# Front brake master cylinder with hand lever

**Who needs it**
- Builders of mid-size motorcycles, and their spares trade, need a complete hand control for the front disc brake. It clamps to the handlebar and comes with its own fluid supply.

**Must fit**
- 25.4 mm handlebar, set at any angle, with the 34 mm grip left in place
- Hose with an M10 × 1.25 banjo bolt; its eye must not turn
- DOT 4 fluid
- 12 V stop lamp circuit, 3 A

**Targets**
- 200 N of hand force, 130 mm from the lever's pivot, gives at least 6 MPa anywhere in the travel
- At least 1 mL to the hose in one pull
- Pressure starts within 15 mm of hand travel; the lamp lights first
- Ready for the next full pull within 1 s
- No yielding at 15 MPa
- 200,000 pulls at 200 N
- Follows 10 mL of pad wear without topping up or letting damp air reach the fluid; level visible from outside
- Lever stays 10 mm clear of the grip when fully pulled, and has a blunt end at least 16 mm across

**Limits**
- Height 90 mm
- Apart from the lever, at most 85 mm in front of the bar's axis
- Dry mass 550 g
- Outdoors, −40 to 80 °C, rain and road salt
- Bright metal look

**Business**
- 20,000 a year, spares included
- Works cost below US$45
- Made by a light-alloy casting and machining firm whose mills have three axes; heat treatment of castings is done at the foundry

## Design

## What the hand gives and the hose needs

The hand supplies 200 N × 130 mm = 26 Nm. From that I need 6 MPa at the end of the travel, where return spring and friction take most, and 1 mL after the free travel is lost. The 15 MPa proof load acts only ahead of the main seal. The reservoir is vented.

The hand also pulls about 147 mm along the bar from the clamp's middle, so the clamp resists 29 Nm of tilt.

## Main choices

| Question | Chosen | Rejected, and why |
|---|---|---|
| Direction of cylinder | along the bar | Square to the bar: 102 mm from stem to hose face, against 85 mm in front, puts at least 17 mm and the hose behind the bar's axis |
| Reservoir | on the cylinder, 41 mm wide | Half as wide and twice as deep: about 120 mm high. Remote: another hose, two joints and a bracket to pay for |
| Bore | 12.7 mm | 14 mm: 5.8 MPa at full stroke. 11 mm: 0.88 mL delivered |
| Body | one casting | Milled from solid: a block of about 1.4 kg and long cutting, against the US$45 aim |
| Lamp switch | worked by the lever | Pressure switch: lights only after pressure starts |

One casting serves as cylinder, reservoir, lever fork and half of the clamp. This removes joints, and the cost aim favours it. Even a $60,000 die would add only $3 a unit over the first year.

## Bore, lever and stroke

The lever's nose touches the piston 23 mm from the pivot at rest and 26.6 mm from it after 25° of swing. The ratio at the hand therefore falls from 5.65 to 4.9. The stroke is 11 mm and sweeps 126.7 mm² × 11 mm = 1.39 mL.

At full stroke, with greased contacts (friction 0.12), the piston receives 26,000 / (26.6 + 1.1 + 0.5) = 922 N. Less 34 N of spring, that is 7.0 MPa. Bore friction should leave about 6.8 MPa.

The pivot stands 65 mm in front of the bar's axis. At full swing the blade is about 17 mm from the grip.

## Shutting the chamber and refilling it

A 0.5 mm relief port lies 1.2 mm ahead of the main cup's lip at rest, so warm fluid can expand into the reservoir. The lip has passed it after 1.7 mm. That leaves 9.3 mm × 126.7 mm² = 1.18 mL for the hose.

With the lid off, a pull would spurt fluid straight up from this port, perhaps into someone's eyes. A small stamped baffle therefore covers it. Its two legs spring into the port's 3 mm counterbore, and its 4 × 6 mm roof stands 1.5 mm above the barrel. No straight line leads from the port past the roof, so the fluid leaves sideways.

On release, fluid must pass the cup quickly or air is drawn in. Eight 1 mm holes run through the piston's head. A flat 0.25 mm spring-steel shim keeps the cup out of them under pressure. The piston's face is domed to R 80, so the unloaded shim stands (4.9² − 1.75²) / 160 = 0.13 mm clear over the holes.

The return spring has 1 mm wire and nine active coils, about 1.78 N/mm. Compressed by 8.25 mm it gives 14.7 N at rest. At full stroke it is 17.3 mm long, against 11 mm solid.

## Side drag on the piston

The nose slides across the stem's end and drags it sideways. With no grease (friction 0.45), early in a 200 N pull, the drag is about 445 N. The 9 mm stem and its 7.5 mm boot groove then reach about 215 MPa, against 240 MPa yield for 6061-T6. The nose therefore has a broad R 12 arc that crosses the stem's middle, and it is greased at each service. Grease wears off, so a short ball-ended steel pushrod must replace this sliding contact; its tilt, the groove's stress and the pressure when dry have to be worked out, and it costs a piece and a new boot.

## Fluid, air and lamp

A folded rubber diaphragm sinks with the fluid, and its rim is the lid's gasket. The lid bottoms on the body, so the 2 mm rim is always squeezed by 0.4 mm. A clear window in the front wall shows the level.

A peg on the lever, 18 mm from the pivot, holds the switch's plunger in at rest. One millimetre of plunger travel takes 3.2° of lever; pressure starts at about 4.2°.

## Holding the bar

A loose cap lets the clamp close round the bar with the grip in place. Its upper ear meets the body and is tightened first. A 1.5 mm gap stays at the lower screw, which squeezes the bar.

## Materials and processes at 20,000 a year

| Piece | Material | Process and what it asks |
|---|---|---|
| Body | A356-T6 | Gravity die cast, milled, honed, polished; draft, and slides for saddle and bore |
| Lever | A356-T6 | Gravity die cast, since the ball is too thick for pressure die casting; parted along the blade, milled, polished |
| Lid, clamp cap | A380 | Pressure die cast, polished, clear powder coated; draft, seats masked |
| Piston | 6061-T6 | Turned, drilled, hard anodised; lead-ins for the seals |
| Cups, boot, diaphragm | EPDM, which bears glycol fluid | Compression moulded; no flash on lips |
| Diaphragm plate | PP | Injection moulded |
| Window | PPSU | Injection moulded, gated away from the seal |
| Pivot bolt | 23MnB4 steel | Cold headed, thread rolled, hardened, zinc plated |
| Spring | spring steel | Coiled, closed ends |
| Spring seat, stop washer | DC01 steel | Stamped |
| Shim, baffle | 301 spring steel | Stamped, tumbled |

Bought parts are the switch, circlip, screws, lock nut, spring washer, window O-ring and window retainer. Three-axis mills mean eight set-ups on the body. The foundry gives body and lever their T6 treatment before milling.

## Order of assembly

1. Press the baffle in over the relief port. Fit the window with its O-ring, then its retainer.
2. Join spring, seat, main cup and shim. Insert them wet through a tapered sleeve, followed by the piston with its rear cup.
3. Add stop washer, circlip and boot.
4. Grease nose and pivot. Fit lever, bolt (1 Nm) and lock nut (6 Nm).
5. Fit the switch and check its switching point.
6. Test for leaks. Fit diaphragm, plate and lid.
7. Start the clamp screws and pack the cap with the unit.

## Check against the brief

| Target | Verdict |
|---|---|
| 6 MPa at 200 N | Met when greased: about 6.8 MPa at full stroke. Missed with dry nose and pivot: just under 6 MPa even before bore friction is taken off; the pushrod has to cure this |
| 1 mL | Met: 1.18 mL |
| Pressure within 15 mm | Met at nominal sizes: 1.7 mm × 5.65 = 9.6 mm, or 13 mm if the lever starts from its forward stop, 1.5° further out. The tolerances from that stop to the relief port have to be summed against the 0.35 mm left at the piston |
| Lamp first | Met if the switch changes at 1 mm; each unit is checked |
| Next pull in 1 s | Warm: estimated 0.2 s, to be tested. Missed at −40 °C: about 19 s; the holes in the piston's head and the ways past shim and main cup must be widened, with sizes worked out for cold fluid, perhaps at some cost to the shim's life |
| 15 MPa | Calculated as met when greased: 32 MPa hoop stress in the barrel, about 195 MPa in the piston's boot groove. Worn grease could take that groove to its yield early in the stroke. Missed with a dry nose: over 400 MPa there, against 240 MPa. The pushrod must come first, then a proof test |
| 200,000 pulls | Missed with a dry nose: the piston would not last at 200 N. With worn grease it has almost no fatigue margin; freshly greased, it is to be tested. Release waits for the pushrod and a fatigue sum with it |
| 10 mL of wear | Estimated 13 mL, to be tested. A lower limit is missed: the diaphragm stops following before the level reaches the window's lower edge, so a line milled beside the window must show the lowest safe level. Its height has to be worked out from the filling level and the air shut in under the diaphragm |
| Grip clearance, blunt end | Met: about 17 mm, where 10 is asked; 19.5 mm, where 16 is |
| Height, forward reach | Met: 78 mm of 90; 75 mm of 85 |
| Mass | Met: 450 g of 550 |
| Bar, hose, fluid, lamp circuit | Met by the 25.4 mm saddle with its loose cap, M10 × 1.25 outlet, EPDM seals and 12 V, 3 A switch. A lug stops the hose's eye turning one way, the bolt's grip the other. That grip, the clamp's hold at 29 Nm and the stressed window in DOT 4 are to be tested |
| Weather, bright look | Missed as drawn: body and lever are polished and bare, and would dull and pit in road salt. They need a clear coat, with bores and seats masked; salt exposure to be tested |
| US$45 | Not costed. The single casting, dies and bought standard parts serve it; the eight set-ups work against it. Machining times and prices of castings and bought parts have to be added up |

Other weak spots, all still open:
- The shim's bending life needs a cycling test.
- Only 0.9 mm of the piston's rear land is in the bore at rest; its pressure on the bore's edge under side drag has to be worked out.
- Only its sprung legs hold the baffle. At 7 MPa the jet pushes it with at most 2 × 0.196 mm² × 7 MPa = 2.7 N; the grip is to be tested.
- The lever's bare nose will bed in slightly, which adds free travel until the pushrod ends the sliding.
- The body casting is sensitive to its riser size, so the first castings need X-rays.

Not yet in the model that follows, and all four hold up its release:
- lever driving the piston without sliding on it
- refilling in the cold
- lower limit at the window
- clear coat on body and lever

design.py (build123d, millimetres) builds the pieces and their assembly, and ends with product, the parts list, where each made piece names the folder of its shop programs. Its other words: bodies: what moves as one, the first standing still; joins: how the copies of a body hold; joints: a tree, each at 0 in the pose drawn; holds_by: the pair that keeps a setting, or hand, or load; flexible: thin and springy; stops: copies that meet at the end of a range; followers: pushed along until they touch; springs: their two ends; order: each copy with the way it comes from, and how far; show: about six seconds of the product at work; stands: false if it is held, hung or bolted down; mounted: what a wall, door or bench holds; beside: lies by the product; bends: pressed aside as the other moves; part_of: the larger machine; yearly: how many are made in a year; spec: the ratings, loads, sizes and flows of such a product; tolerances: datums, sizes and fits that matter, by piece. Part 1 of 2:

FILE: design.py
"""Front brake master cylinder of a motorcycle, with its lever."""
from functools import cache
from math import atan2, copysign, cos, degrees, radians, sin, sqrt, tan

from build123d import *


# Body: origin in the bore's mouth, y along the bore, z square to the lid
TILT = 10  # lid and clamp against the lever's plane
DRAFT, STOCK, DRILL_POINT = 1.5, 1.1, 140
MOUTH_R, RECESS = 12.5, 19
BORE, BORE_END, RECESS_END, LEAD_IN, LEAD_ANGLE = 12.7, 73, 20.4, 1.1, 30  # the lead-in's mouth is 1.4 wider than the cups' lips
PRE_BORE, REAM_END, FUNNEL = 12.4, BORE_END - 0.6, 118  # the drill's cone leads the spring into its pocket
GROOVE, GROOVE_W, GROOVE_Y = 20, 1.1, 18  # for a DIN 472 19 x 1 circlip
RIB_W, RIB_Y = 0.8, 15.5  # the groove for the boot's rib, too narrow for the circlip
SPRING_POCKET, POCKET_END, PASSAGE = 10, 76, 4
BARREL_R, NOSE_R, BODY_END = 10.5, 8.5, 95
BANJO, LUG_OUT, LUG_T, LUG_H = 20, 14.5, 6, 8  # room for the hose's eye, and the lug that stops its neck from turning
OUTLET = (10, 1.25, 12)  # M10 x 1.25 banjo bolt: diameter, pitch, depth
SUPPLY, SUPPLY_Y, RELIEF, RELIEF_Y, RELIEF_SPOT, RELIEF_SPOT_Z = 2.5, 41, 0.5, 51.3, 3, 8  # ports
PORT_LEAN = -20  # away from the front wall, to give the drill room
BAFFLE_W, BAFFLE_L, BAFFLE_H, BAFFLE_T = 4, 6, 4.3, 0.3  # covers the relief port
BAFFLE_LEGS, BAFFLE_LEG_W = 2.4, 2  # the legs' corners are 0.06 proud of the relief port's spot, and spring into it
BAR, BAR_X, BAR_Z, BAR_ROOM = 25.4, -39, 7, 14  # one-inch handlebar
CLAMP_FACE, CLAMP_FRONT, CLAMP_PITCH, CLAMP_HEAD_X = BAR_X + 1, 1, 35, -53
CLAMP_Y, CLAMP_BACK, CLAMP_THREAD = 11, 22, (6, 1, 13.5)
CLAMP_BOSS_R, CLAMP_BOSS_END = 6, -15.5
SHOULDER_TOP, SHOULDER_LOW, CROWN, PEAK_X, KNEE_X, BLEND, EDGE = 26, -7.5, 6, -16, 8, 4.5, 1.2
RES_X, RES_W, RES_R, RIM = -10.5, 41, 5, 45
RES_Y, RES_L, RES_WALL, RES_BOTTOM = 48, 63, 3.5, -3
LID_SCREW_Y, LID_BOSS, LID_THREAD = 26, 11.5, (4, 0.7, 8)
WINDOW, WINDOW_Z = 19, 27.5
WINDOW_FLOOR, WINDOW_SEAT, WINDOW_EYE, WINDOW_PAD = 3.9, 5.4, 13, 4.2

# Fork and switch: the same origin, z along the pivot
PIVOT_X, PIVOT_Y, EAR_R, EAR_ROOT, EAR_TOP, EAR_LOW, SLOT = 25.5, -6, 7.3, 5.8, 10, -11, 10
PIVOT, PIVOT_THREAD, SLOT_FLOOR, HEAD_BOSS, NUT_BOSS, SPOT_FACE = 9, 6, 6, 0.3, 2.5, 12
PILOT_Z = -SLOT / 2 - 1.5  # the bolt's shank enters the lower ear and seats on this floor
RUN_OUT, RUN_OUT_Z = 6.2, PILOT_Z - 1.5  # clears the end of the bolt's thread
STOP_ANGLE, STOP_OUT, STOP_LENGTH, STOP_CUTTER = 40, 7.5, 17, 10  # the flat behind the fork that stops the lever's tail
SWITCH_X, SWITCH_Y, SWITCH_SEAT, SWITCH_EAR = 10.5, 4.5, -16, 4
SWITCH_LEFT, SWITCH_RIGHT = -4.5, 18
SWITCH_THREAD = (4, 0.7, 7.2)
SWITCH_FRONT, SWITCH_BACK, PLUNGER, PLUNGER_Z, PLUNGER_TRAVEL, OVERTRAVEL = 9.5, 24, 3, -14.5, 2, 1
DOWEL, DOWEL_AT, DOWEL_DEPTH = 3, (12.5, 15), 3.5  # the hole for the switch's locating peg
SWITCH_HOLE, WAVE_T = 4.3, 0.5  # the screw's spring washer as flattened
HEAD_AF, HEAD_R, HEAD_H, HEAD_DOME = 10, 5.9, 6, 2.6
SHANK, SHANK_EDGE, BOLT_THREAD, HEAD_GAP = PIVOT - 0.1, 0.2, 11.5, 0.4

# Lever: origin on the pivot
HEEL, HEEL_DRAFT, PARTING, BALL, NECK_BLEND, SWING = 9, 2, -3, 19.5, 22, 25
HUB, HUB_R, TAIL_R, PEG_Y, PEG_R, PEG_END = SLOT - 0.2, 6.5, 4.5, 18, 3, -17  # the tail is the forward stop, its peg works the switch
PLAY = 1.5  # degrees from rest to that stop, so that the lever lets the piston uncover the relief port
NOSE, NOSE_AT, NOSE_ARC = 12, (-23, -13.5), (80, 135)  # a wide arc that rocks across the middle of the piston's stem
KNUCKLE = (-17.5, 5.35)  # meets the slot's floor at the end of the swing
NOSE_STOCK, DRESS_CUTTER = 1.3, 4  # nose and tail are milled true to the pivot
BLADE = [  # out from the pivot, forward, up, heading in degrees, half width, half height
    (20, 3, 0, 0, 5, 3), (38, 4.5, -3, 2, 8.2, 8), (56, 5.5, -3, 7, 7.5, 8.2), (74, 9.5, -2.8, 15, 6.3, 8.5), (92, 15.5, -2.1, 21, 5.6, 8.6),
    (109, 23, -1.2, 26, 5.3, 8.3), (126, 32, -0.2, 29, 5, 7.2), (143, 42, 1.2, 30, 4.8, 5.4), (160, 52, 3.4, 30, 4.7, 4.7)]
BALL_AT, BALL_AIM = (55.3, -166, 4.4), (80, 30)  # the neck's angle from upright, and its heading

# Piston and seals, along the bore from its mouth, at rest
PISTON = BORE - 0.06  # as turned; the anodising adds 0.025
STEM, WAIST, STEM_END, STROKE = 9, 8, PIVOT_Y + NOSE_AT[1] + NOSE, 11.2  # stem and cup groove bear the side drag of the lever's nose
NECK, NECK_Y, NECK_W, CHAMFER = 7.5, 5, 2, 0.3
FLANGE_Y, CUP_Y, COLLAR_Y, WAIST_Y, HEAD_Y, PISTON_END = 20.2, 23.2, 28.2, 29.7, 42, 45
COLLAR, REFILL, REFILL_R, REFILL_COUNT = 11, 1, 4.9, 8
FACE_R, FACE_CHAMFER = 80, 0.6  # the piston's face is domed, so the flat shim stands clear of the refill holes
LIP, LIP_T, CUP_HEEL, CUP_H, CUP_BASE, GRIP = 13.5, 1, 12.4, 4.6, 2, 0.2
SECOND_HEEL, SECOND_WALL = 12.2, 0.8  # stretched on the piston, the secondary cup's heel stays clear of the bore
SHIM_D, SHIM_HOLE, SHIM_T, SOCKET, SOCKET_DEPTH = 11.8, 3, 0.25, 3.5, 1.3  # the cup's button carries the shim and centres it in the piston
SEAT_D, SEAT_T, SEAT_H, SEAT_HOLE = 9.8, 0.5, 1.2, 7.2  # its collar is 0.1 tight in the spring
WASHER_D, WASHER_HOLE, WASHER_T, CLIP_T = 18.7, STEM + 0.5, 1.2, 1
BOOT_BEAD, BOOT_WALL, BOOT_GRIP, BOOT_FOOT = 3.5, 0.8, 0.3, 8.7
ROLL, ROLL_R, ROLL_Y = 1.8, STEM / 2 + 2, 5.8  # the boot's fold, beyond the lever's reach: its outer radius and its centre
SPRING_D, SPRING_WIRE, SPRING_COILS, SPRING_FREE = 9.6, 1, 9, 36.5
FACE_CENTRE = PISTON_END - sqrt(FACE_R ** 2 - (SOCKET / 2) ** 2)
PRIMARY_Y = PISTON_END + SHIM_T
SPRING_Y = PRIMARY_Y + CUP_BASE + SEAT_T
SPRING_FITTED = POCKET_END - SPRING_Y

# Lid and what it holds, from the middle of the rim; window; clamp cap
LID_W, LID_L, LID_H, LID_R, VENT, VENT_X = RES_W + 2, RES_L + 2, 5.7, RES_R + 1, 2, 5
SEAL_W, SEAL_L, SEAL_R, SEAL_T, SQUEEZE, PLATE_T = RES_W - 3, RES_L - 3, 3.5, 2, 0.4, 1.5
FOLD_W, FOLD_L, FOLD_R, FOLD_DEPTH, FOLD_GAP, SKIN = 24, 39, 9, 11, 3, 1
LID_HOLE, LID_SINK, LID_PAD = 4.5, 9, 7  # for ISO 10642 M4; the pads carry the screws' pull down to the body
LID_RECESS = SEAL_T - SQUEEZE + PLATE_T
WINDOW_H, WINDOW_STEP, WINDOW_LAND, WINDOW_PANE, WINDOW_PLAY, CORD = 3.4, 16.6, 1.3, 2, 0.3, 1.5
CAP_W, CAP_BAND, CAP_EAR, CAP_BOSS_R, CAP_GAP, CAP_HOLE = 21, 6, BAR_X - CLAMP_HEAD_X, 7, 0.5, 6.6
CAP_FOOT, CAP_FOOT_X = BAR_X - CLAMP_FACE, 13  # the upper ear reaches the body and is tightened first; the gap is at the lower screw

FORK = Rot(0, TILT, 0)  # the fork's frame in the body's
ALONG_BORE = Rot(-90, 0, 0)
PORTS = Rot(0, PORT_LEAN, 0)
BASE = (Align.CENTER, Align.CENTER, Align.MIN)
TOP = (Align.CENTER, Align.CENTER, Align.MAX)
CLAMP_HOLES = [(CLAMP_Y, BAR_Z + side * CLAMP_PITCH / 2) for side in (1, -1)]
LID_HOLES = [(0, side * LID_SCREW_Y) for side in (1, -1)]
HEAD_SEAT, NUT_SEAT = EAR_TOP + HEAD_BOSS, EAR_LOW - NUT_BOSS
SHOULDER = HEAD_SEAT + HEAD_GAP - PILOT_Z
STOP_PATH = [Pos(PIVOT_X, PIVOT_Y) * Rot(0, 0, STOP_ANGLE) * Pos(STOP_OUT + STOP_CUTTER / 2, along) for along in (-8, STOP_LENGTH)]
TAIL_FLAT = [Rot(0, 0, STOP_ANGLE - PLAY) * Pos(STOP_OUT, along) for along in (9.3, 19)]


def across(y):
    """The plane square to the bore at y, with x and z as its axes."""
    return Plane.XZ.offset(-y)


def on_fork(x, level):
    """Where a level of the fork lies at x in the body's section."""
    return x, level / cos(radians(TILT)) - x * tan(radians(TILT))


def turned(*outline):
    """A solid of revolution about z, from its outline of (radius, z)."""
    with BuildPart() as piece:
        with BuildSketch(Plane.XZ):
            Polygon(*outline, align=None)
        revolve(axis=Axis.Z)
    return piece.part


def drafted(outline, up, down, taper):
    """An outline on z = 0, raised and sunk with draft both ways from that parting."""
    with BuildPart() as piece:
        extrude(outline, amount=down, taper=taper)
        mirror(about=Plane.XY, mode=Mode.REPLACE)
        extrude(outline, amount=up, taper=taper)
    return piece.part


def point_length(d, angle=DRILL_POINT):
    return d / 2 / tan(radians(angle / 2))


def tap_drill(d, pitch, depth):
    """Diameter and full depth of the drill for a blind thread."""
    return d - pitch, depth + 2 * pitch


def tapped(d, pitch, depth):
    """A blind tapped hole, down from z = 0."""
    core, end = tap_drill(d, pitch, depth)
    return turned((0, 2), (d / 2, 2), (d / 2, -depth), (core / 2, -depth), (core / 2, -end), (0, -end - point_length(core)))


def shoulder_section(y, rise):
    """The clamp block, seen along the bore: its top is crowned by rise, and runs out into the fork."""
    left, right, top = CLAMP_FACE - 5, PIVOT_X + 2, SHOULDER_TOP + rise
    with BuildSketch(across(y)) as section:
        Polygon((left, SHOULDER_LOW), (-6, SHOULDER_LOW), on_fork(right, EAR_LOW + 3), on_fork(right, EAR_TOP - 3),
                on_fork(KNEE_X + 0.4 * rise, EAR_TOP - 0.3 + 0.55 * rise), (PEAK_X + 0.8 * rise, top), (left, top), align=None)
        fillet([v for v in section.vertices() if left < v.X < right and v.Y > 0], 6 + 1.5 * rise)
    return section.sketch


def reservoir():
    grow = RIM * tan(radians(DRAFT))
    with BuildSketch() as waist, Locations((RES_X, RES_Y)):
        RectangleRounded(RES_W + 2 * grow, RES_L + 2 * grow, RES_R + grow)
    with BuildPart() as tank:
        add(drafted(waist.sketch, RIM + STOCK, -RES_BOTTOM, DRAFT))
        fillet(tank.faces().sort_by(Axis.Z)[0].edges(), 2.5)
    return tank.part


def bracket():
    """Clamp block and fork, with the blend that ties them to the reservoir."""
    with BuildSketch() as plan:
        with BuildLine():
            ear = CenterArc((PIVOT_X + 0.3, PIVOT_Y), EAR_R, -128, 128 + STOP_ANGLE)
            root, tail = ear @ 0 - (ear % 0) * 19, ear @ 1 + (ear % 1) * 35
            left = CLAMP_FACE - STOCK - 0.8
            Polyline(ear @ 1, tail, (left, CLAMP_BACK), (left, root.Y), root, ear @ 0)
        make_face()
    walls = drafted(plan.sketch, RIM - 5, 25, DRAFT)
    with BuildPart() as fork:
        add(walls)
        with Locations(FORK * Pos(EAR_ROOT, 0, EAR_LOW)):
            Box(40, 80, EAR_TOP - EAR_LOW, align=(Align.MIN, Align.CENTER, Align.MIN), mode=Mode.INTERSECT)
        fillet(fork.faces().sort_by(Axis.Z)[-1].edges().sort_by(Axis.X)[-3:], EDGE)
    with BuildPart() as block:
        loft([shoulder_section(CLAMP_FRONT + 16 * k, rise) for k, rise in enumerate((0, CROWN, 0))])
        add(reservoir())
        fillet([e for e in block.edges(Select.NEW) if e.center().Z > 5 and e.center().Y < CLAMP_FRONT + 31], BLEND)
        fillet([e for e in block.faces().sort_by(Axis.Y)[0].edges() if e.center().Z > 1 and e.center().X > CLAMP_FACE], EDGE)
        add(clamp_boss())
        add(walls, mode=Mode.INTERSECT)
        add(fork)
    return block.part


def clamp_boss():
    """The boss of the lower clamp screw."""
    with BuildPart() as boss:
        with BuildSketch(Plane.YZ.offset(CLAMP_FACE - 5)):
            with BuildLine():
                arc = CenterArc(CLAMP_HOLES[1], CLAMP_BOSS_R, -146, 112)
                Polyline(arc @ 1, arc @ 1 + (arc % 1) * 8, arc @ 0 - (arc % 0) * 8, arc @ 0)
            make_face()
        extrude(amount=30)
        split(bisect_by=Plane((CLAMP_BOSS_END, 0, SHOULDER_LOW), z_dir=(-3, 0, 2.4)))
        fillet(boss.faces().sort_by(Axis.X)[-1].edges().sort_by(Axis.Z)[:3], 5)
    return boss.part


def hose_lug():
    """Stands beside the outlet's sealing face"""
    inner, end = BANJO / 2 + 0.3, BODY_END + LUG_H
    with BuildSketch() as plan:
        Polygon((5, BODY_END - 24), (LUG_OUT, BODY_END - 8), (LUG_OUT, end), (inner, end), (inner, BODY_END + STOCK / 2), (5, BODY_END + STOCK / 2), align=None)
        fillet([v for v in plan.vertices() if v.X > NOSE_R], 1.5)
    return drafted(plan.sketch, LUG_T / 2, LUG_T / 2, 2 * DRAFT)


def pocket():
    """The room for the fluid, round the barrel, the screw bosses and the window's pad"""
    floor, depth = RES_BOTTOM + RES_WALL, RIM + STOCK - RES_BOTTOM - RES_WALL
    lean = depth * tan(radians(DRAFT))
    with BuildPart() as room:
        with BuildSketch(Plane((RES_X, RES_Y, floor + depth), x_dir=(1, 0, 0), z_dir=(0, 0, -1))):
            RectangleRounded(RES_W - 2 * RES_WALL, RES_L - 2 * RES_WALL, 3)
        extrude(amount=depth, taper=DRAFT)
        with BuildSketch(Plane((RES_X, RES_Y, floor), z_dir=(0, 0, 1))):
            with GridLocations(0, 2 * LID_SCREW_Y + 10, 1, 2):
                SlotCenterToCenter(10, LID_BOSS + 2 * lean, rotation=90)
            with Locations((RES_W / 2, 0)):
                RectangleRounded(2 * (RES_WALL + WINDOW_PAD + lean), WINDOW + 10, 2.5 + lean)
        extrude(amount=depth, taper=DRAFT, mode=Mode.SUBTRACT)
        with BuildSketch(across(0)) as walls:
            wall = BAR_X + BAR_ROOM + RES_WALL
            Polygon((BAR_X, -5), (wall + 0.5, -5), (wall - 0.2, BAR_Z + 8), (BAR_X, BAR_Z + 25), align=None)
            fillet(walls.vertices().sort_by(Axis.Y)[2], BAR_ROOM)
            Circle(BARREL_R)
        extrude(amount=-BODY_END, mode=Mode.SUBTRACT)
        fillet([e for e in room.edges() if e.center().Z < RIM], 1.5)
        with Locations(Pos(0, RECESS_END - 1, 0) * ALONG_BORE):  # more wall round the boot recess
            Cone(MOUTH_R + 0.5, BARREL_R - 1, 9, align=BASE, mode=Mode.SUBTRACT)
    return room.part


def channel(radius, sweep, start):
    """A drafted trough along the handlebar, open toward the cap."""
    with BuildPart() as trough:
        with BuildSketch(across(start)):
            with BuildLine():
                arc = CenterArc((BAR_X, BAR_Z), radius, 86, -sweep)
                top, end = arc @ 0 - (arc % 0) * 40, arc @ 1 + (arc % 1) * 20
                Polyline(arc @ 0, top, (top.X, end.Y), end, arc @ 1)
            make_face()
        extrude(amount=start - BODY_END - 30)
    return trough.part


def cast_saddle():
    return channel(BAR / 2 - STOCK, 172, -10)


def bar_room():
    """Room for the handlebar under the reservoir"""
    return channel(BAR_ROOM, 82, CLAMP_BACK - 1)


def bore_core():
    return ALONG_BORE * turned((0, -35), (8.4, -35), (8.4, 0), (7.9, RECESS_END - STOCK), (5.3, RECESS_END - STOCK), (3.8, BORE_END - 2), (0, BORE_END - 2))


@cache
def body_casting():
    """The body as it leaves the die, with stock on what is machined."""
    with BuildPart() as casting:
        add(reservoir())
        add(bar_room(), mode=Mode.SUBTRACT)
        add(bracket())
        add(ALONG_BORE * turned((0, 0), (MOUTH_R - 1, 0), (MOUTH_R, 1.5), (MOUTH_R, RECESS_END + 1), (BARREL_R, RECESS_END + 7), (BARREL_R, BODY_END - 12),
                                (NOSE_R, BODY_END + STOCK), (0, BODY_END + STOCK + 0.3)))
        add(hose_lug())
        with Locations(FORK * Pos(SWITCH_X, SWITCH_Y, SWITCH_SEAT - STOCK)):
            Cone(3.6, 5, 6.5, align=BASE)
        with Locations(FORK * Pos(PIVOT_X, PIVOT_Y, EAR_TOP)):
            Cone(5.6, 5.25, HEAD_BOSS + STOCK, align=BASE)
        with Locations(FORK * Pos(PIVOT_X, PIVOT_Y, EAR_LOW)):
            Cone(4.7, 5.6, NUT_BOSS + STOCK, align=TOP)
        add([pocket(), cast_saddle(), bore_core()], mode=Mode.SUBTRACT)
    return casting.part


def bore():
    """Boot recess with its two grooves, bore, spring pocket and the passage to the outlet."""
    grooves = [corner for y, width in ((RIB_Y, RIB_W), (GROOVE_Y, GROOVE_W))
               for corner in ((RECESS / 2, y), (GROOVE / 2, y), (GROOVE / 2, y + width), (RECESS / 2, y + width))]
    return ALONG_BORE * turned(
        (0, -20), (RECESS / 2, -20), *grooves, (RECESS / 2, RECESS_END), (BORE / 2 + LEAD_IN, RECESS_END),
        (BORE / 2, RECESS_END + LEAD_IN / tan(radians(LEAD_ANGLE))), (BORE / 2, REAM_END), (PRE_BORE / 2, REAM_END), (PRE_BORE / 2, BORE_END),
        (SPRING_POCKET / 2, BORE_END + point_length(PRE_BORE - SPRING_POCKET, FUNNEL)), (SPRING_POCKET / 2, POCKET_END),
        (PASSAGE / 2, POCKET_END), (PASSAGE / 2, BODY_END), (0, BODY_END))

@cache
def make_body():
    spot = SPOT_FACE / 2
    with BuildPart() as body:
        add(body_casting())
        split(bisect_by=Plane.XY.offset(RIM), keep=Keep.BOTTOM)
        split(bisect_by=Plane.YZ.offset(CLAMP_FACE))
        with BuildPart(mode=Mode.SUBTRACT):  # the way of the fluid
            add(bore())
            with Locations(Pos(0, BODY_END, 0) * ALONG_BORE):
                Cylinder(BANJO / 2, LUG_H, align=BASE)
                add(tapped(*OUTLET))
            with Locations(PORTS * Pos(0, SUPPLY_Y, 0)):
                Cylinder(SUPPLY / 2, MOUTH_R, align=BASE)
            with Locations(PORTS * Pos(0, RELIEF_Y, 0)):
                add(turned((0, 0), (RELIEF / 2, 0), (RELIEF / 2, RELIEF_SPOT_Z - 0.75), (RELIEF_SPOT / 2, RELIEF_SPOT_Z), (RELIEF_SPOT / 2, MOUTH_R), (0, MOUTH_R)))
        with Locations(*[(RES_X + x, RES_Y + y, RIM) for x, y in LID_HOLES]):
            add(tapped(*LID_THREAD), mode=Mode.SUBTRACT)
        with Locations(Pos(WINDOW_FLOOR, RES_Y, WINDOW_Z) * Rot(0, 90, 0)):
            add(turned((0, -5), (WINDOW_EYE / 2, -5), (WINDOW_EYE / 2, 0), (WINDOW / 2, 0), (WINDOW / 2, WINDOW_SEAT),
                       (WINDOW / 2 + 2 * tan(radians(LEAD_ANGLE)), WINDOW_SEAT + 2), (0, WINDOW_SEAT + 2)), mode=Mode.SUBTRACT)
        with Locations(Pos(BAR_X, -1, BAR_Z) * ALONG_BORE):
            Cylinder(BAR / 2, CLAMP_BACK + 5, align=BASE, mode=Mode.SUBTRACT)
        with Locations(*[Pos(CLAMP_FACE, y, z) * Rot(0, -90, 0) for y, z in CLAMP_HOLES]):
            add(tapped(*CLAMP_THREAD), mode=Mode.SUBTRACT)
        with BuildPart(mode=Mode.PRIVATE) as fork:  # slot, pivot, lever stop, and the switch's seat and peg hole
            with Locations((0, SLOT_FLOOR, 0)):
                Box(45, 30, SLOT, align=(Align.MIN, Align.MAX, Align.CENTER))
            with Locations((PIVOT_X, PIVOT_Y, 0)):
                add(turned((0, NUT_SEAT - 2), (spot, NUT_SEAT - 2), (spot, NUT_SEAT), (PIVOT_THREAD / 2, NUT_SEAT), (PIVOT_THREAD / 2, RUN_OUT_Z), (RUN_OUT / 2, RUN_OUT_Z),
                           (RUN_OUT / 2, PILOT_Z), (PIVOT / 2, PILOT_Z), (PIVOT / 2, HEAD_SEAT), (spot, HEAD_SEAT), (spot, HEAD_SEAT + 2), (0, HEAD_SEAT + 2)))
            with BuildSketch(Plane.XY.offset(SLOT / 2)):
                SlotArc(Edge.make_line(*[place.position for place in STOP_PATH]), STOP_CUTTER)
            extrude(amount=-20)
            with Locations(Pos(SWITCH_X, SWITCH_Y, SWITCH_SEAT) * Rot(180, 0, 0)):
                Cylinder(STOP_CUTTER / 2, 2, align=BASE)
                add(tapped(*SWITCH_THREAD))
            with Locations((*DOWEL_AT, EAR_LOW + DOWEL_DEPTH)):
                Cylinder(DOWEL / 2, DOWEL_DEPTH + 1, align=TOP)
        add(FORK * fork.part, mode=Mode.SUBTRACT)
    return body.part


def blade_section(out, forward, up, heading, half_width, half_height):
    """A full oval across the blade."""
    def full(v):
        return copysign(abs(v) ** 0.8, v)
    with BuildSketch(Plane(Pos(forward, -out, up) * Rot(0, 0, heading) * Rot(90, 0, 0))) as section:
        with BuildLine():
            Spline([(half_width * full(sin(a)), half_height * full(cos(a))) for a in map(radians, range(15, 360, 30))], periodic=True)
        make_face()
    return section.sketch

def ball_end():
    """The ball, with the neck that runs into the blade along -z."""
    with BuildPart() as knob:
        with BuildSketch(Plane.XZ):
            with BuildLine():
                ball = CenterArc((0, 0), BALL / 2, 90, -123)
                neck = JernArc(ball @ 1, ball % 1, NECK_BLEND, 32)
                Polyline(neck @ 1, (0, (neck @ 1).Y), ball @ 0)
            make_face()
        revolve(axis=Axis.Z)
    return knob.part


@cache
def lever_casting():
    """The lever as it leaves the die."""
    with BuildSketch() as heel:
        with BuildLine():
            nose = CenterArc(Vector(NOSE_AT) + (0, NOSE_STOCK), NOSE, NOSE_ARC[0], 40)
            tip = JernArc(nose @ 1, nose % 1, 2.3, 106)
            tail = CenterArc((0, PEG_Y), TAIL_R, STOP_ANGLE + 20, 160)
            FilletPolyline(tip @ 1, tip @ 1 + (tip % 1) * 26, (1, -44), (7, -44), (11.3, -24), tail @ 0 - (tail % 0) * 10.3, tail @ 0, radius=[40, 2, 2, 40, 8])
            FilletPolyline(tail @ 1, tail @ 1 + (tail % 1) * 6.2, KNUCKLE, nose @ 0 - (nose % 0) * 2.6, nose @ 0, radius=[1.5, 2.5, 2.2])
        make_face()
    with BuildPart() as plate:
        add(drafted(heel.sketch, HEEL / 2 - PARTING, HEEL / 2 + PARTING, HEEL_DRAFT))
        fillet([e for face in plate.faces().filter_by(Plane.XY) for e in face.edges()], 0.8)
    with BuildPart() as lever:
        loft([blade_section(*row) for row in BLADE])
        add(Pos(BALL_AT) * Rot(0, 0, BALL_AIM[1]) * Rot(BALL_AIM[0], 0, 0) * Rot(0, 0, 90) * ball_end())
        add(Pos(0, 0, PARTING) * plate.part)
        with Locations(Pos(0, 0, HEEL / 2), Rot(180, 0, 0) * Pos(0, 0, HEEL / 2)):
            Cone(HUB_R, HUB_R - 0.3, (HUB - HEEL) / 2 + STOCK, align=BASE)
        with Locations((0, PEG_Y, PEG_END)):
            Cone(PEG_R - 0.15, PEG_R + 0.3, PARTING - PEG_END - 0.3, align=BASE)
    return lever.part


def make_lever():
    with BuildPart() as lever:
        add(lever_casting())
        with Locations(Pos(0, 0, HUB / 2), Rot(180, 0, 0) * Pos(0, 0, HUB / 2)):
            Cylinder(HUB_R + 1, 2, align=BASE, mode=Mode.SUBTRACT)
        Hole(PIVOT / 2)
        with BuildSketch(Plane.XY.offset(-HUB / 2)):
            with BuildLine(mode=Mode.PRIVATE):
                nose = CenterArc(NOSE_AT, NOSE + DRESS_CUTTER / 2, NOSE_ARC[0], NOSE_ARC[1] - NOSE_ARC[0])
                tail = Line(*[(place * Pos(-DRESS_CUTTER / 2, 0)).position for place in TAIL_FLAT])
            SlotArc(nose, DRESS_CUTTER)
            SlotArc(tail, DRESS_CUTTER)
        extrude(amount=HUB, mode=Mode.SUBTRACT)
    return lever.part


def seal_outline(grow=0):
    """The outline of plate and diaphragm, notched round the lid's pads."""
    with BuildSketch() as outline:
        RectangleRounded(SEAL_W + 2 * grow, SEAL_L + 2 * grow, SEAL_R + grow)
        with GridLocations(0, 2 * LID_SCREW_Y + 10, 1, 2):
            SlotCenterToCenter(10, LID_PAD + 1 - 2 * grow, rotation=90, mode=Mode.SUBTRACT)
        fillet([v for v in outline.vertices() if abs(v.X) < LID_PAD and abs(v.Y) > LID_SCREW_Y + 1], 1 + grow)
    return outline.sketch


def lid_recess():
    """The room in the lid for plate and diaphragm, with the vent's notch and groove."""
    with BuildPart() as room:
        extrude(seal_outline(0.5), amount=LID_RECESS, taper=4)
        fillet(room.faces().sort_by(Axis.Z)[-1].edges(), 0.5)
        with Locations(Pos(VENT_X, -LID_L / 2, 0) * ALONG_BORE):
            Cylinder(VENT / 2, 6)
        with BuildSketch():  # up the skirt and along the roof to the middle
            with Locations((VENT_X, -SEAL_L / 4)):
                Rectangle(VENT + 0.6, SEAL_L / 2 + 2.4)
            Circle(VENT_X + VENT)
        extrude(amount=LID_RECESS + 0.6, taper=4)
    return room.part


def make_lid():
    with BuildPart() as lid:
        with BuildSketch():
            RectangleRounded(LID_W, LID_L, LID_R)
        extrude(amount=LID_H, taper=4)
        fillet(lid.faces().sort_by(Axis.Z)[-1].edges(), 1.5)
        add(lid_recess(), mode=Mode.SUBTRACT)
        with Locations(*[(x, y, LID_H) for x, y in LID_HOLES]):
            CounterSinkHole(LID_HOLE / 2, LID_SINK / 2, counter_sink_angle=90)
    return lid.part


def make_plate():
    """Holds the diaphragm's rim down; its rib stands in the fold, and it vents either way round"""
    with BuildPart() as plate:
        extrude(seal_outline(), amount=PLATE_T)
        fillet(plate.faces().sort_by(Axis.Z)[-1].edges(), 0.5)
        with BuildSketch():
            RectangleRounded(FOLD_W - 3, FOLD_L - 3, FOLD_R - 1.5)
            RectangleRounded(FOLD_W - 5.6, FOLD_L - 5.6, FOLD_R - 2.8, mode=Mode.SUBTRACT)
        extrude(amount=-3, taper=2)
        Hole(VENT / 2)
    return plate.part


def fold(inset):
    """The diaphragm's trough, less inset all round."""
    with BuildPart() as trough:
        with BuildSketch(Plane.XY.offset(SEAL_T)):
            for less, mode in ((inset, Mode.ADD), (FOLD_GAP + 2 * SKIN - inset, Mode.SUBTRACT)):
                RectangleRounded(FOLD_W - 2 * less, FOLD_L - 2 * less, FOLD_R - less, mode=mode)
        extrude(amount=inset - FOLD_DEPTH - SEAL_T, taper=2)
        fillet(trough.faces().sort_by(Axis.Z)[0].edges(), 1.9 - inset)
    return trough.part


def make_diaphragm():
    """A rim that is the lid's gasket, and a fold that unrolls as the fluid sinks"""
    with BuildPart() as diaphragm:
        extrude(seal_outline(), amount=SEAL_T)
        add(fold(0))
        add(fold(SKIN), mode=Mode.SUBTRACT)
        with BuildSketch(Plane.XY.offset(SKIN)):
            RectangleRounded(FOLD_W - 5, FOLD_L - 5, FOLD_R - 2.5)
        extrude(amount=SEAL_T, mode=Mode.SUBTRACT)
    return diaphragm.part


def make_window():
    """A clear cup: its step carries the O-ring, and the toothed ring holds it on the floor of its seat."""
    land, step = (WINDOW - WINDOW_PLAY) / 2, WINDOW_H - WINDOW_LAND
    return turned((0, WINDOW_H - WINDOW_PANE), (WINDOW_EYE / 2 - 0.3, WINDOW_H - WINDOW_PANE), (WINDOW_EYE / 2 + 0.3, WINDOW_H - WINDOW_PANE - 0.6),
                  (WINDOW_EYE / 2 + 0.4, 0), (WINDOW_STEP / 2, 0), (WINDOW_STEP / 2, step),
                  (land - 0.3, step), (land, step + 0.3), (land, WINDOW_H), (0, WINDOW_H))


def piston_outline():
    """Stem with boot groove, flange, cup groove, collar, waist and head"""
    stem, land, neck, collar, waist, edge = STEM / 2, PISTON / 2, NECK / 2, COLLAR / 2, WAIST / 2, CHAMFER
    return [(0, STEM_END), (stem - edge, STEM_END), (stem, STEM_END + edge), (stem, NECK_Y), (neck, NECK_Y), (neck, NECK_Y + NECK_W), (stem, NECK_Y + NECK_W),
            (stem, FLANGE_Y), (land - edge, FLANGE_Y), (land, FLANGE_Y + edge), (land, CUP_Y), (stem, CUP_Y), (stem, COLLAR_Y), (collar, COLLAR_Y),
            (collar, WAIST_Y), (waist, WAIST_Y), (waist, HEAD_Y), (land, HEAD_Y), (land, PISTON_END - FACE_CHAMFER), (land - FACE_CHAMFER, PISTON_END),
            (SOCKET / 2, PISTON_END), (SOCKET / 2, PISTON_END - SOCKET_DEPTH), (0, PISTON_END - SOCKET_DEPTH)]


def make_piston():
    with BuildPart() as piston:
        add(turned(*piston_outline()))
        with Locations((0, 0, FACE_CENTRE)):
            Sphere(FACE_R, mode=Mode.INTERSECT)
        with Locations((0, 0, HEAD_Y)), PolarLocations(REFILL_R, REFILL_COUNT):
            Cylinder(REFILL / 2, PISTON_END - HEAD_Y, align=BASE, mode=Mode.SUBTRACT)
    return piston.part


def cup_lip(heel, wall):
    """A cup's outside, from its heel to the tip of its lip."""
    return [(heel / 2, 0), (heel / 2, CUP_BASE), (LIP / 2, CUP_H - 0.5), (LIP / 2, CUP_H), (LIP / 2 - wall, CUP_H)]


def make_primary_cup():
    """A button on its back grips the shim, and a stud inside it grips the spring's seat"""
    button, stud, back, top = (SHIM_HOLE + GRIP) / 2, (SEAT_HOLE + GRIP) / 2, SHIM_T + SOCKET_DEPTH, CUP_BASE + SEAT_T + SEAT_H
    return turned((0, -back), (button - CHAMFER, -back), (button, CHAMFER - back), (button, 0), *cup_lip(CUP_HEEL, LIP_T), (CUP_HEEL / 2 - 1.2, CUP_BASE),
                  (stud, CUP_BASE), (stud, top - CHAMFER), (stud - CHAMFER, top), (0, top))


def make_secondary_cup():
    hole, floor = STEM / 2 - GRIP, CUP_BASE + 0.6
    sleeve = hole + SECOND_WALL
    return turned((hole, 0), *cup_lip(SECOND_HEEL, SECOND_WALL), (sleeve + 0.35, floor), (sleeve + 0.05, floor), (sleeve, CUP_H), (hole, CUP_H))


def make_boot():
    """A thimble with a rolling fold: as the neck goes in, the fold follows at half its pace and lays the wall on the stem."""
    bead, neck, end = RECESS / 2 + BOOT_GRIP, NECK / 2 - BOOT_GRIP, GROOVE_Y - BOOT_BEAD
    foot, rib, back = BOOT_FOOT - BOOT_WALL, GROOVE / 2, NECK_Y + NECK_W
    with BuildPart() as boot:
        with BuildSketch(Plane.XZ):
            with BuildLine():
                outer = CenterArc((ROLL_R, ROLL_Y), ROLL, 0, -180)
                inner = CenterArc((ROLL_R, ROLL_Y), ROLL - BOOT_WALL, 0, -180)
                Polyline(outer @ 0, (BOOT_FOOT, end), (RECESS / 2, end), (rib, RIB_Y), (rib, RIB_Y + RIB_W), (bead, RIB_Y + RIB_W), (bead, GROOVE_Y - 1),
                         (RECESS / 2 - 0.5, GROOVE_Y), (foot, GROOVE_Y), (foot, end), inner @ 0)
                Polyline(inner @ 1, ((inner @ 1).X, back), (neck, back), (neck, ROLL_Y), outer @ 1)
            make_face()
            with Locations((neck, NECK_Y)):
                Rectangle(ROLL_R - ROLL + BOOT_WALL / 2 - neck, NECK_W, align=Align.MIN)
        revolve(axis=Axis.Z)
    return boot.part


def make_spring_seat():
    """A disc whose collar is pressed into the spring's end coil"""
    hole, collar, rim = SEAT_HOLE / 2, (SEAT_HOLE + SEAT_T) / 2, SEAT_D / 2
    return turned((hole, 0), (rim, 0), (rim, SEAT_T), (collar, SEAT_T), (collar, SEAT_T + SEAT_H), (hole, SEAT_T + SEAT_H))


def ring(outer, inner, height):
    return turned((inner / 2, 0), (outer / 2, 0), (outer / 2, height), (inner / 2, height))


def make_piston_shim():
    """Pressure bends it onto the piston's dome, where it keeps the cup out of the refill holes; on the return it springs clear of them"""
    return ring(SHIM_D, SHIM_HOLE, SHIM_T)


def make_port_baffle():
    """A roof on two bent legs, which stand in the relief port's spot; it turns the jet along the bore"""
    with BuildPart() as baffle:
        with BuildSketch(Plane.XY.offset(BAFFLE_H - BAFFLE_T)):
            Rectangle(BAFFLE_W, BAFFLE_L)
            Rectangle(BAFFLE_W, BAFFLE_LEG_W + 0.4, mode=Mode.SUBTRACT)
            Rectangle(BAFFLE_LEGS, BAFFLE_LEG_W + 0.4)
        extrude(amount=BAFFLE_T)
        Box(BAFFLE_LEGS, BAFFLE_LEG_W, BAFFLE_H, align=BASE)
        Box(BAFFLE_LEGS - 2 * BAFFLE_T, BAFFLE_LEG_W, BAFFLE_H - BAFFLE_T, align=BASE, mode=Mode.SUBTRACT)
    return baffle.part


def make_stop_washer():
    return ring(WASHER_D, WASHER_HOLE, WASHER_T)


def make_spring():
    return ring(SPRING_D, SPRING_D - 2 * SPRING_WIRE, SPRING_FITTED)


def make_pivot_bolt():
    """A shoulder bolt with a domed hexagon head."""
    tip = -SHOULDER - BOLT_THREAD
    with BuildPart() as bolt:
        with BuildSketch(Plane.XZ):
            with BuildLine():
                Polyline((0, HEAD_H), (0, tip), (PIVOT_THREAD / 2 - 0.6, tip), (PIVOT_THREAD / 2, tip + 0.6), (PIVOT_THREAD / 2, -SHOULDER), (SHANK / 2 - SHANK_EDGE, -SHOULDER),
                         (SHANK / 2, -SHOULDER + SHANK_EDGE), (SHANK / 2, 0), (HEAD_R, 0), (HEAD_R, HEAD_H - HEAD_DOME))
                TangentArc((0, HEAD_H), (HEAD_R, HEAD_H - HEAD_DOME), tangent=(1, 0))
            make_face()
        revolve(axis=Axis.Z)
        with BuildSketch():
            RegularPolygon(HEAD_AF / 2, 6, major_radius=False)
        extrude(amount=-tip, both=True, mode=Mode.INTERSECT)
    return bolt.part


def make_clamp_cap():
    """The other half of the handlebar clamp, with the bar along y and the upper screw at +x"""
    with BuildSketch(Plane.XY.offset(CAP_GAP)) as ears:
        SlotCenterToCenter(CLAMP_PITCH, 2 * CAP_BOSS_R)
    with BuildPart() as cap:
        with BuildSketch(Plane.XY.offset(CAP_GAP)):
            RectangleRounded(BAR + 2 * CAP_BAND + 6, CAP_W, 1)
        extrude(amount=BAR, taper=2)
        Cylinder(BAR / 2 + CAP_BAND, 2 * CAP_W, rotation=(90, 0, 0), mode=Mode.INTERSECT)
        fillet([e for e in cap.edges() if e.center().Z > BAR / 2 and abs(e.center().Y) > CAP_W / 3], 1.5)
        extrude(ears.sketch, amount=CAP_EAR - CAP_GAP, taper=2)
        extrude(split(ears.sketch, Plane.YZ.offset(CAP_FOOT_X), mode=Mode.PRIVATE), amount=CAP_FOOT - CAP_GAP)
        Cylinder(BAR / 2, 2 * CAP_W, rotation=(90, 0, 0), mode=Mode.SUBTRACT)
        with Locations((0, 0, CAP_EAR)), GridLocations(CLAMP_PITCH, 0, 2, 1):
            Cone(CAP_HOLE / 2 + 0.4, CAP_HOLE / 2, CAP_EAR - CAP_FOOT, align=TOP, mode=Mode.SUBTRACT)
            Cone(SPOT_FACE / 2, SPOT_FACE / 2 + 0.5, CAP_BAND, align=BASE, mode=Mode.SUBTRACT)
        with BuildSketch(Plane.XY.offset(BAR / 2 + CAP_BAND - 1)):  # an arrow points up
            RegularPolygon(3.5, 3)
        extrude(amount=1.4, taper=10)
    return cap.part


# Bought pieces
def screw(d, length, head, socket, socket_z):
    """A screw with its head's outline from the shank outward, and a hexagon socket."""
    with BuildPart() as piece:
        add(turned((0, -length), (0.4 * d, -length), (d / 2, 0.1 * d - length), *head, (0, head[-1][1])))
        with BuildSketch(Plane.XY.offset(socket_z)):
            RegularPolygon(socket / 2, 6, major_radius=False)
        extrude(amount=d, mode=Mode.SUBTRACT)
    return piece.part


def make_clamp_screw():
    return screw(6, 25, [(3, 0), (4.7, 0), (5, 0.3), (5, 5.4), (4.5, 6)], 5, 2.7)


def make_lid_screw():
    return screw(4, 12, [(2, -2.48), (4.48, 0)], 2.5, -1.8)


def make_switch_screw():
    with BuildPart() as piece:
        add(turned((0, -10), (1.6, -10), (2, -9.5), (2, 0), (4, 0), (4, 1.4), (3.4, 2.4), (2.4, 3.1), (0, 3.1)))
        with Locations((0, 0, 1.3)), PolarLocations(0, 2, angular_range=180):
            Box(4.2, 0.9, 2, align=BASE, mode=Mode.SUBTRACT)
    return piece.part


def make_spring_washer():
    return ring(9, 4.3, WAVE_T)


def make_lock_nut():
    with BuildPart() as nut:
        add(turned((3, 0), (5, 0), (5.8, 0.6), (5.8, 2.4), (5, 3), (3, 3)))
        with BuildSketch():
            RegularPolygon(5, 6, major_radius=False)
        extrude(amount=3, mode=Mode.INTERSECT)
    return nut.part

def make_circlip():
    with BuildPart() as clip:
        with BuildSketch():
            Circle(GROOVE / 2)
            with Locations((0, 0.3)):
                Circle(GROOVE / 2 - 1.9, mode=Mode.SUBTRACT)
            with PolarLocations(7.9, 2, 65, 100):
                Circle(1.9)
                Circle(0.9, mode=Mode.SUBTRACT)
            Polygon((0, 0), (4, 12), (-4, 12), align=None, mode=Mode.SUBTRACT)
        extrude(amount=CLIP_T)
    return clip.part


def make_toothed_ring():
    """Its eight teeth bite into the window's seat; they are dished, but drawn flat and at their free size"""
    with BuildPart() as clip:
        add(ring(WINDOW + 0.3, 12.7, 0.4))
        with PolarLocations(WINDOW / 2, 8):
            Cylinder(1.6, 1, mode=Mode.SUBTRACT)
    return clip.part


def make_o_ring():
    """As stretched on the window's step."""
    return Torus((WINDOW + WINDOW_STEP) / 4, CORD / 2)


def make_switch():
    """Housing of the stop lamp switch, in the fork's frame; a peg and one screw locate it."""
    bottom = SWITCH_SEAT - SWITCH_EAR
    with BuildPart() as housing:
        with BuildSketch(Plane.XY.offset(bottom)), Locations((SWITCH_LEFT, SWITCH_FRONT)):
            RectangleRounded(SWITCH_RIGHT - SWITCH_LEFT, SWITCH_BACK - SWITCH_FRONT, 1, align=Align.MIN)
        extrude(amount=EAR_LOW - 0.6 - bottom)
        with BuildSketch(Plane.XY.offset(bottom)):
            with Locations((SWITCH_X, SWITCH_Y + 3)):
                SlotCenterToCenter(6, 9, rotation=90)
            with Locations((SWITCH_LEFT + 3, SWITCH_Y)):
                RectangleRounded(SWITCH_X - SWITCH_LEFT - 3, 8, 0.8, align=Align.MIN)
        extrude(amount=SWITCH_EAR)
        Cylinder(MOUTH_R + 0.5, 60, rotation=(90, 0, 0), mode=Mode.SUBTRACT)
        with Locations((SWITCH_X, SWITCH_Y, bottom)):
            Cylinder(SWITCH_HOLE / 2, SWITCH_EAR, align=BASE, mode=Mode.SUBTRACT)
        with Locations((*DOWEL_AT, EAR_LOW + DOWEL_DEPTH - 1)):
            Cylinder(DOWEL / 2 - 0.05, DOWEL_DEPTH, align=TOP)
        with Locations(Pos(SWITCH_RIGHT, PIVOT_Y + PEG_Y, PLUNGER_Z) * Rot(0, 90, 0)):
            Cylinder(PLUNGER / 2 + 0.1, 7, align=TOP, mode=Mode.SUBTRACT)
    return housing.part


def make_plunger():
    return turned((0, -10), (PLUNGER / 2, -10), (PLUNGER / 2, -0.3), (PLUNGER / 2 - 0.3, 0), (0, 0))


def make_tab():
    """A 4.8 mm flat tab for the stop lamp's wire"""
    with BuildPart() as tab:
        Box(4.8, 8, 0.8, align=(Align.CENTER, Align.MIN, Align.CENTER))
        with Locations((0, 5)):
            Hole(0.7)
    return tab.part


WORLD = Pos(0, 0, 25.5)
BODY = WORLD * Rot(0, -TILT, 0)
IN_BORE = BODY * ALONG_BORE
ON_RIM = BODY * Pos(RES_X, RES_Y, RIM)
IN_WINDOW = BODY * Pos(WINDOW_FLOOR, RES_Y, WINDOW_Z) * Rot(0, 90, 0)
ON_PIVOT = WORLD * Pos(PIVOT_X, PIVOT_Y, 0)
DOWN = Rot(180, 0, 0)
UNDER_SWITCH = WORLD * Pos(SWITCH_X, SWITCH_Y, SWITCH_SEAT - SWITCH_EAR) * DOWN
CAP_LEAN = degrees(atan2(CAP_GAP - CAP_FOOT, CAP_FOOT_X + CLAMP_PITCH / 2 + CAP_BOSS_R))
ON_FLOOR = Pos(0, BODY_END + 60, 0) * Rot(0, 0, 90) * Rot(0, -CAP_LEAN, 0) * Pos(-CAP_FOOT_X, 0, -CAP_FOOT)

if __name__ == "__main__":
    assembly = Compound(children=[
        BODY * make_body(),  # Body-1
        IN_WINDOW * make_window(),  # Sight window-1
        IN_WINDOW * Pos(0, 0, (WINDOW_H - WINDOW_LAND) / 2) * make_o_ring(),  # Window O-ring-1
        IN_WINDOW * Pos(0, 0, WINDOW_H) * make_toothed_ring(),  # Window retainer-1
        BODY * PORTS * Pos(0, RELIEF_Y, RELIEF_SPOT_Z) * make_port_baffle(),  # Port baffle-1
        IN_BORE * Pos(0, 0, SPRING_Y) * make_spring(),  # Return spring-1
        IN_BORE * Pos(0, 0, SPRING_Y - SEAT_T) * make_spring_seat(),  # Spring seat-1
        IN_BORE * Pos(0, 0, PRIMARY_Y) * make_primary_cup(),  # Primary cup-1
        IN_BORE * Pos(0, 0, PISTON_END) * make_piston_shim(),  # Piston shim-1
        IN_BORE * make_piston(),  # Piston-1
        IN_BORE * Pos(0, 0, CUP_Y) * make_secondary_cup(),  # Secondary cup-1
        IN_BORE * Pos(0, 0, FLANGE_Y - WASHER_T) * make_stop_washer(),  # Stop washer-1
        IN_BORE * Pos(0, 0, GROOVE_Y) * make_circlip(),  # Circlip-1
        IN_BORE * make_boot(),  # Dust boot-1
        ON_PIVOT * make_lever(),  # Lever-1
        ON_PIVOT * Pos(0, 0, HEAD_SEAT + HEAD_GAP) * Rot(0, 0, 15) * make_pivot_bolt(),  # Pivot bolt-1
        ON_PIVOT * Pos(0, 0, NUT_SEAT) * DOWN * make_lock_nut(),  # Lock nut-1
        WORLD * make_switch(),  # Switch housing-1
        ON_PIVOT * Pos(-PEG_R, PEG_Y, PLUNGER_Z) * Rot(0, 90, 0) * make_plunger(),  # Switch plunger-1
        *[WORLD * Pos(SWITCH_LEFT + x, SWITCH_BACK, SWITCH_SEAT) * make_tab() for x in (6, 16)],  # Switch terminal
        UNDER_SWITCH * make_spring_washer(),  # Spring washer-1
        UNDER_SWITCH * Pos(0, 0, WAVE_T) * make_switch_screw(),  # Switch screw-1
        ON_RIM * make_diaphragm(),  # Diaphragm-1
        ON_RIM * Pos(0, 0, SEAL_T - SQUEEZE) * make_plate(),  # Diaphragm plate-1
        ON_RIM * make_lid(),  # Lid-1
        *[ON_RIM * Pos(x, y, LID_H) * make_lid_screw() for x, y in LID_HOLES],  # Lid screw
        *[BODY * Pos(CLAMP_HEAD_X, y, z) * Rot(0, -90, 0) * make_clamp_screw() for y, z in CLAMP_HOLES],  # Clamp screw
        ON_FLOOR * make_clamp_cap(),  # Clamp cap-1
    ])


def at(place, x=0, y=0, z=0):
    return [round(v, 3) for v in (place * Pos(x, y, z)).position]


def put(*copies, way, travel):
    return {"put": list(copies), "from": way, "travel": travel}


UP, FORWARD = at(Rot(0, -TILT, 0), z=1), at(Rot(0, -TILT, 0), x=1)
BACK, OUT = [-v for v in FORWARD], [0, -1, 0]
SWITCH_UNIT = "stop lamp switch 12 V 3 A, plunger type, with return spring"
EPDM = {"material": "rubber EPDM", "finish": "black rubber"}

product = {
    "name": "Motorcycle front brake master cylinder with lever",
    "yearly": 20000,
    "part_of": "motorcycle",
    "stands": False,
    "mounted": ["Body-1"],  # saddle, cap and clamp screws grip the handlebar, which isn't drawn
    "beside": ["Clamp cap-1"],  # it goes under the two clamp screws when the unit is put on the handlebar
    "pieces": {  # body and lever are A356-T6: solution treated at 535 C, quenched and aged at 155 C before they are machined
        "Body": {"folder": "body", "material": "aluminium A356", "finish": "aluminium",
                 "threads": [{"male": False, "d": PIVOT_THREAD, "pitch": 1, "from": at(FORK, PIVOT_X, PIVOT_Y, RUN_OUT_Z), "to": at(FORK, PIVOT_X, PIVOT_Y, NUT_SEAT)}]},
        "Lever": {"folder": "lever", "material": "aluminium A356", "finish": "polished aluminium"},
        "Lid": {"folder": "lid", "material": "aluminium A380", "finish": "aluminium"},
        "Clamp cap": {"folder": "clamp_cap", "material": "aluminium A380", "finish": "aluminium"},
        "Piston": {"folder": "piston", "material": "aluminium 6061-T6", "finish": "aluminium"},
        "Pivot bolt": {"folder": "pivot_bolt", "material": "bolt steel 23MnB4", "finish": "zinc steel",
                       "threads": [{"male": True, "d": PIVOT_THREAD, "pitch": 1, "from": [0, 0, -SHOULDER - 1], "to": [0, 0, -SHOULDER - BOLT_THREAD]}]},
        "Primary cup": {"folder": "primary_cup", **EPDM},
        "Secondary cup": {"folder": "secondary_cup", **EPDM},
        "Dust boot": {"folder": "boot", **EPDM},
        "Diaphragm": {"folder": "diaphragm", **EPDM},
        "Diaphragm plate": {"folder": "plate", "material": "PP", "finish": "white plastic"},
        "Sight window": {"folder": "window", "material": "PPSU", "finish": "clear"},
        "Return spring": {"folder": "spring", "material": "spring steel", "finish": "steel"},
        "Spring seat": {"folder": "spring_seat", "material": "steel DC01", "finish": "zinc steel"},
        "Piston shim": {"folder": "piston_shim", "material": "stainless spring steel 301", "finish": "stainless steel"},
        "Port baffle": {"folder": "port_baffle", "material": "stainless spring steel 301", "finish": "stainless steel", "flexible": True},
        "Stop washer": {"folder": "stop_washer", "material": "steel DC01", "finish": "zinc steel"},
        "Circlip": {"bought": "DIN 472 internal circlip 19 x 1", "material": "spring steel", "finish": "blackened steel", "flexible": True},
        "Window O-ring": {"bought": "ORING 16x1.5", **EPDM},
        "Window retainer": {"bought": "push-in toothed retaining ring for a 19 mm bore, 0.4 thick", "material": "stainless spring steel 301",
                            "finish": "stainless steel", "flexible": True},
        "Clamp screw": {"bought": "ISO4762 M6x25", "finish": "zinc steel"},
        "Lid screw": {"bought": "ISO10642 M4x12", "finish": "zinc steel"},
        "Switch screw": {"bought": "ISO7045 M4x10", "finish": "zinc steel"},
        "Spring washer": {"bought": "DIN137 M4", "finish": "zinc steel"},
        "Lock nut": {"bought": "ISO4035 M6", "finish": "zinc steel"},
        "Switch housing": {"bought": SWITCH_UNIT, "material": "PA6-GF30", "finish": "black plastic", "grams": 6},
        "Switch plunger": {"bought": SWITCH_UNIT, "material": "acetal (POM)", "finish": "black plastic"},
        "Switch terminal": {"bought": SWITCH_UNIT, "material": "brass C260", "finish": "brass"},
    },
    # The boot's bead stays in the body, while its neck rides in the piston's groove
    "bodies": {"frame": [], "lever": ["Lever-1"], "piston": ["Piston-1", "Primary cup-1", "Secondary cup-1", "Spring seat-1", "Piston shim-1"],
               "plunger": ["Switch plunger-1"]},
    "joins": [["Window retainer-1", "Body-1", "press"], ["Port baffle-1", "Body-1", "press"], ["Dust boot-1", "Body-1", "snap"], ["Circlip-1", "Body-1", "snap"],
              ["Spring seat-1", "Primary cup-1", "press"], ["Piston shim-1", "Primary cup-1", "press"]],
    "joints": [  # the whole swing and stroke are those of a dry unit; trapped fluid ends them sooner
        {"name": "lever", "type": "hinge", "on": "frame", "moves": "lever", "at": at(ON_PIVOT), "axis": [0, 0, -1], "range": [-PLAY, SWING], "holds_by": "hand"},
        {"name": "piston", "type": "slide", "on": "frame", "moves": "piston", "at": at(WORLD), "axis": [0, 1, 0], "range": [0, STROKE]},
        {"name": "plunger", "type": "slide", "on": "frame", "moves": "plunger", "at": at(ON_PIVOT, -PEG_R, PEG_Y, PLUNGER_Z), "axis": [1, 0, 0], "range": [-OVERTRAVEL, PLUNGER_TRAVEL]},
    ],
    "followers": [{"joint": "piston", "between": ["Piston-1", "Lever-1"], "toward": -1},
                  {"joint": "plunger", "between": ["Switch plunger-1", "Lever-1"], "toward": 1}],
    "stops": [{"joint": "lever", "at": -PLAY, "between": ["Lever-1", "Body-1"]}, {"joint": "lever", "at": SWING, "between": ["Lever-1", "Body-1"]}],
    "springs": [{"copy": "Return spring-1", "from": ["piston", at(WORLD, y=SPRING_Y)], "to": ["frame", at(WORLD, y=POCKET_END)]}],
    "bends": [["Dust boot-1", "Piston-1"]],
    "order": [  # O-ring, secondary cup and boot are stretched on; the circlip is closed with pliers while the piston is held in
        {"put": ["Body-1"]},
        put("Port baffle-1", way=at(Rot(0, PORT_LEAN - TILT, 0), z=1), travel=50),
        {"group": "window", "steps": [{"put": ["Sight window-1"]}, put("Window O-ring-1", way=BACK, travel=10)]},
        put("@window", way=FORWARD, travel=30),
        put("Window retainer-1", way=FORWARD, travel=30),
        {"group": "spring", "steps": [{"put": ["Return spring-1"]}, put("Spring seat-1", way=OUT, travel=10), put("Primary cup-1", way=OUT, travel=10),
                                      put("Piston shim-1", way=OUT, travel=10)]},
        put("@spring", way=OUT, travel=95),  # both cups go in wet, through a fitting sleeve that the recess centres on the lead-in
        {"group": "piston", "steps": [{"put": ["Piston-1"]}, put("Secondary cup-1", way=OUT, travel=30)]},
        put("@piston", way=OUT, travel=65),
        put("Stop washer-1", way=OUT, travel=35),
        put("Circlip-1", way=OUT, travel=35),
        put("Dust boot-1", way=OUT, travel=35),
        put("Lever-1", way=[1, 0, 0], travel=50),  # with silicone grease on nose, hub and shank
        put("Pivot bolt-1", way=[0, 0, 1], travel=40),  # 1 Nm
        put("Lock nut-1", way=[0, 0, -1], travel=15),  # 6 Nm, with the bolt held
        put("Switch housing-1", "Switch plunger-1", "Switch terminal-1", "Switch terminal-2", way=[0, 0, -1], travel=20),
        put("Spring washer-1", way=[0, 0, -1], travel=10),
        put("Switch screw-1", way=[0, 0, -1], travel=20),
        put("Diaphragm-1", way=UP, travel=20),
        put("Diaphragm plate-1", way=UP, travel=20),
        put("Lid-1", way=UP, travel=20),
        put("Lid screw-1", "Lid screw-2", way=UP, travel=20),
        put("Clamp screw-1", "Clamp screw-2", way=BACK, travel=20),
        put("Clamp cap-1", way=[0, 0, 1], travel=20),  # packed loose with the unit
    ],
    "show": [{"move": {"lever": SWING}, "seconds": 1.8}, {"move": {"lever": 0}, "seconds": 1.2},
             {"move": {"lever": SWING}, "seconds": 1.5}, {"move": {"lever": 0}, "seconds": 1.5}],
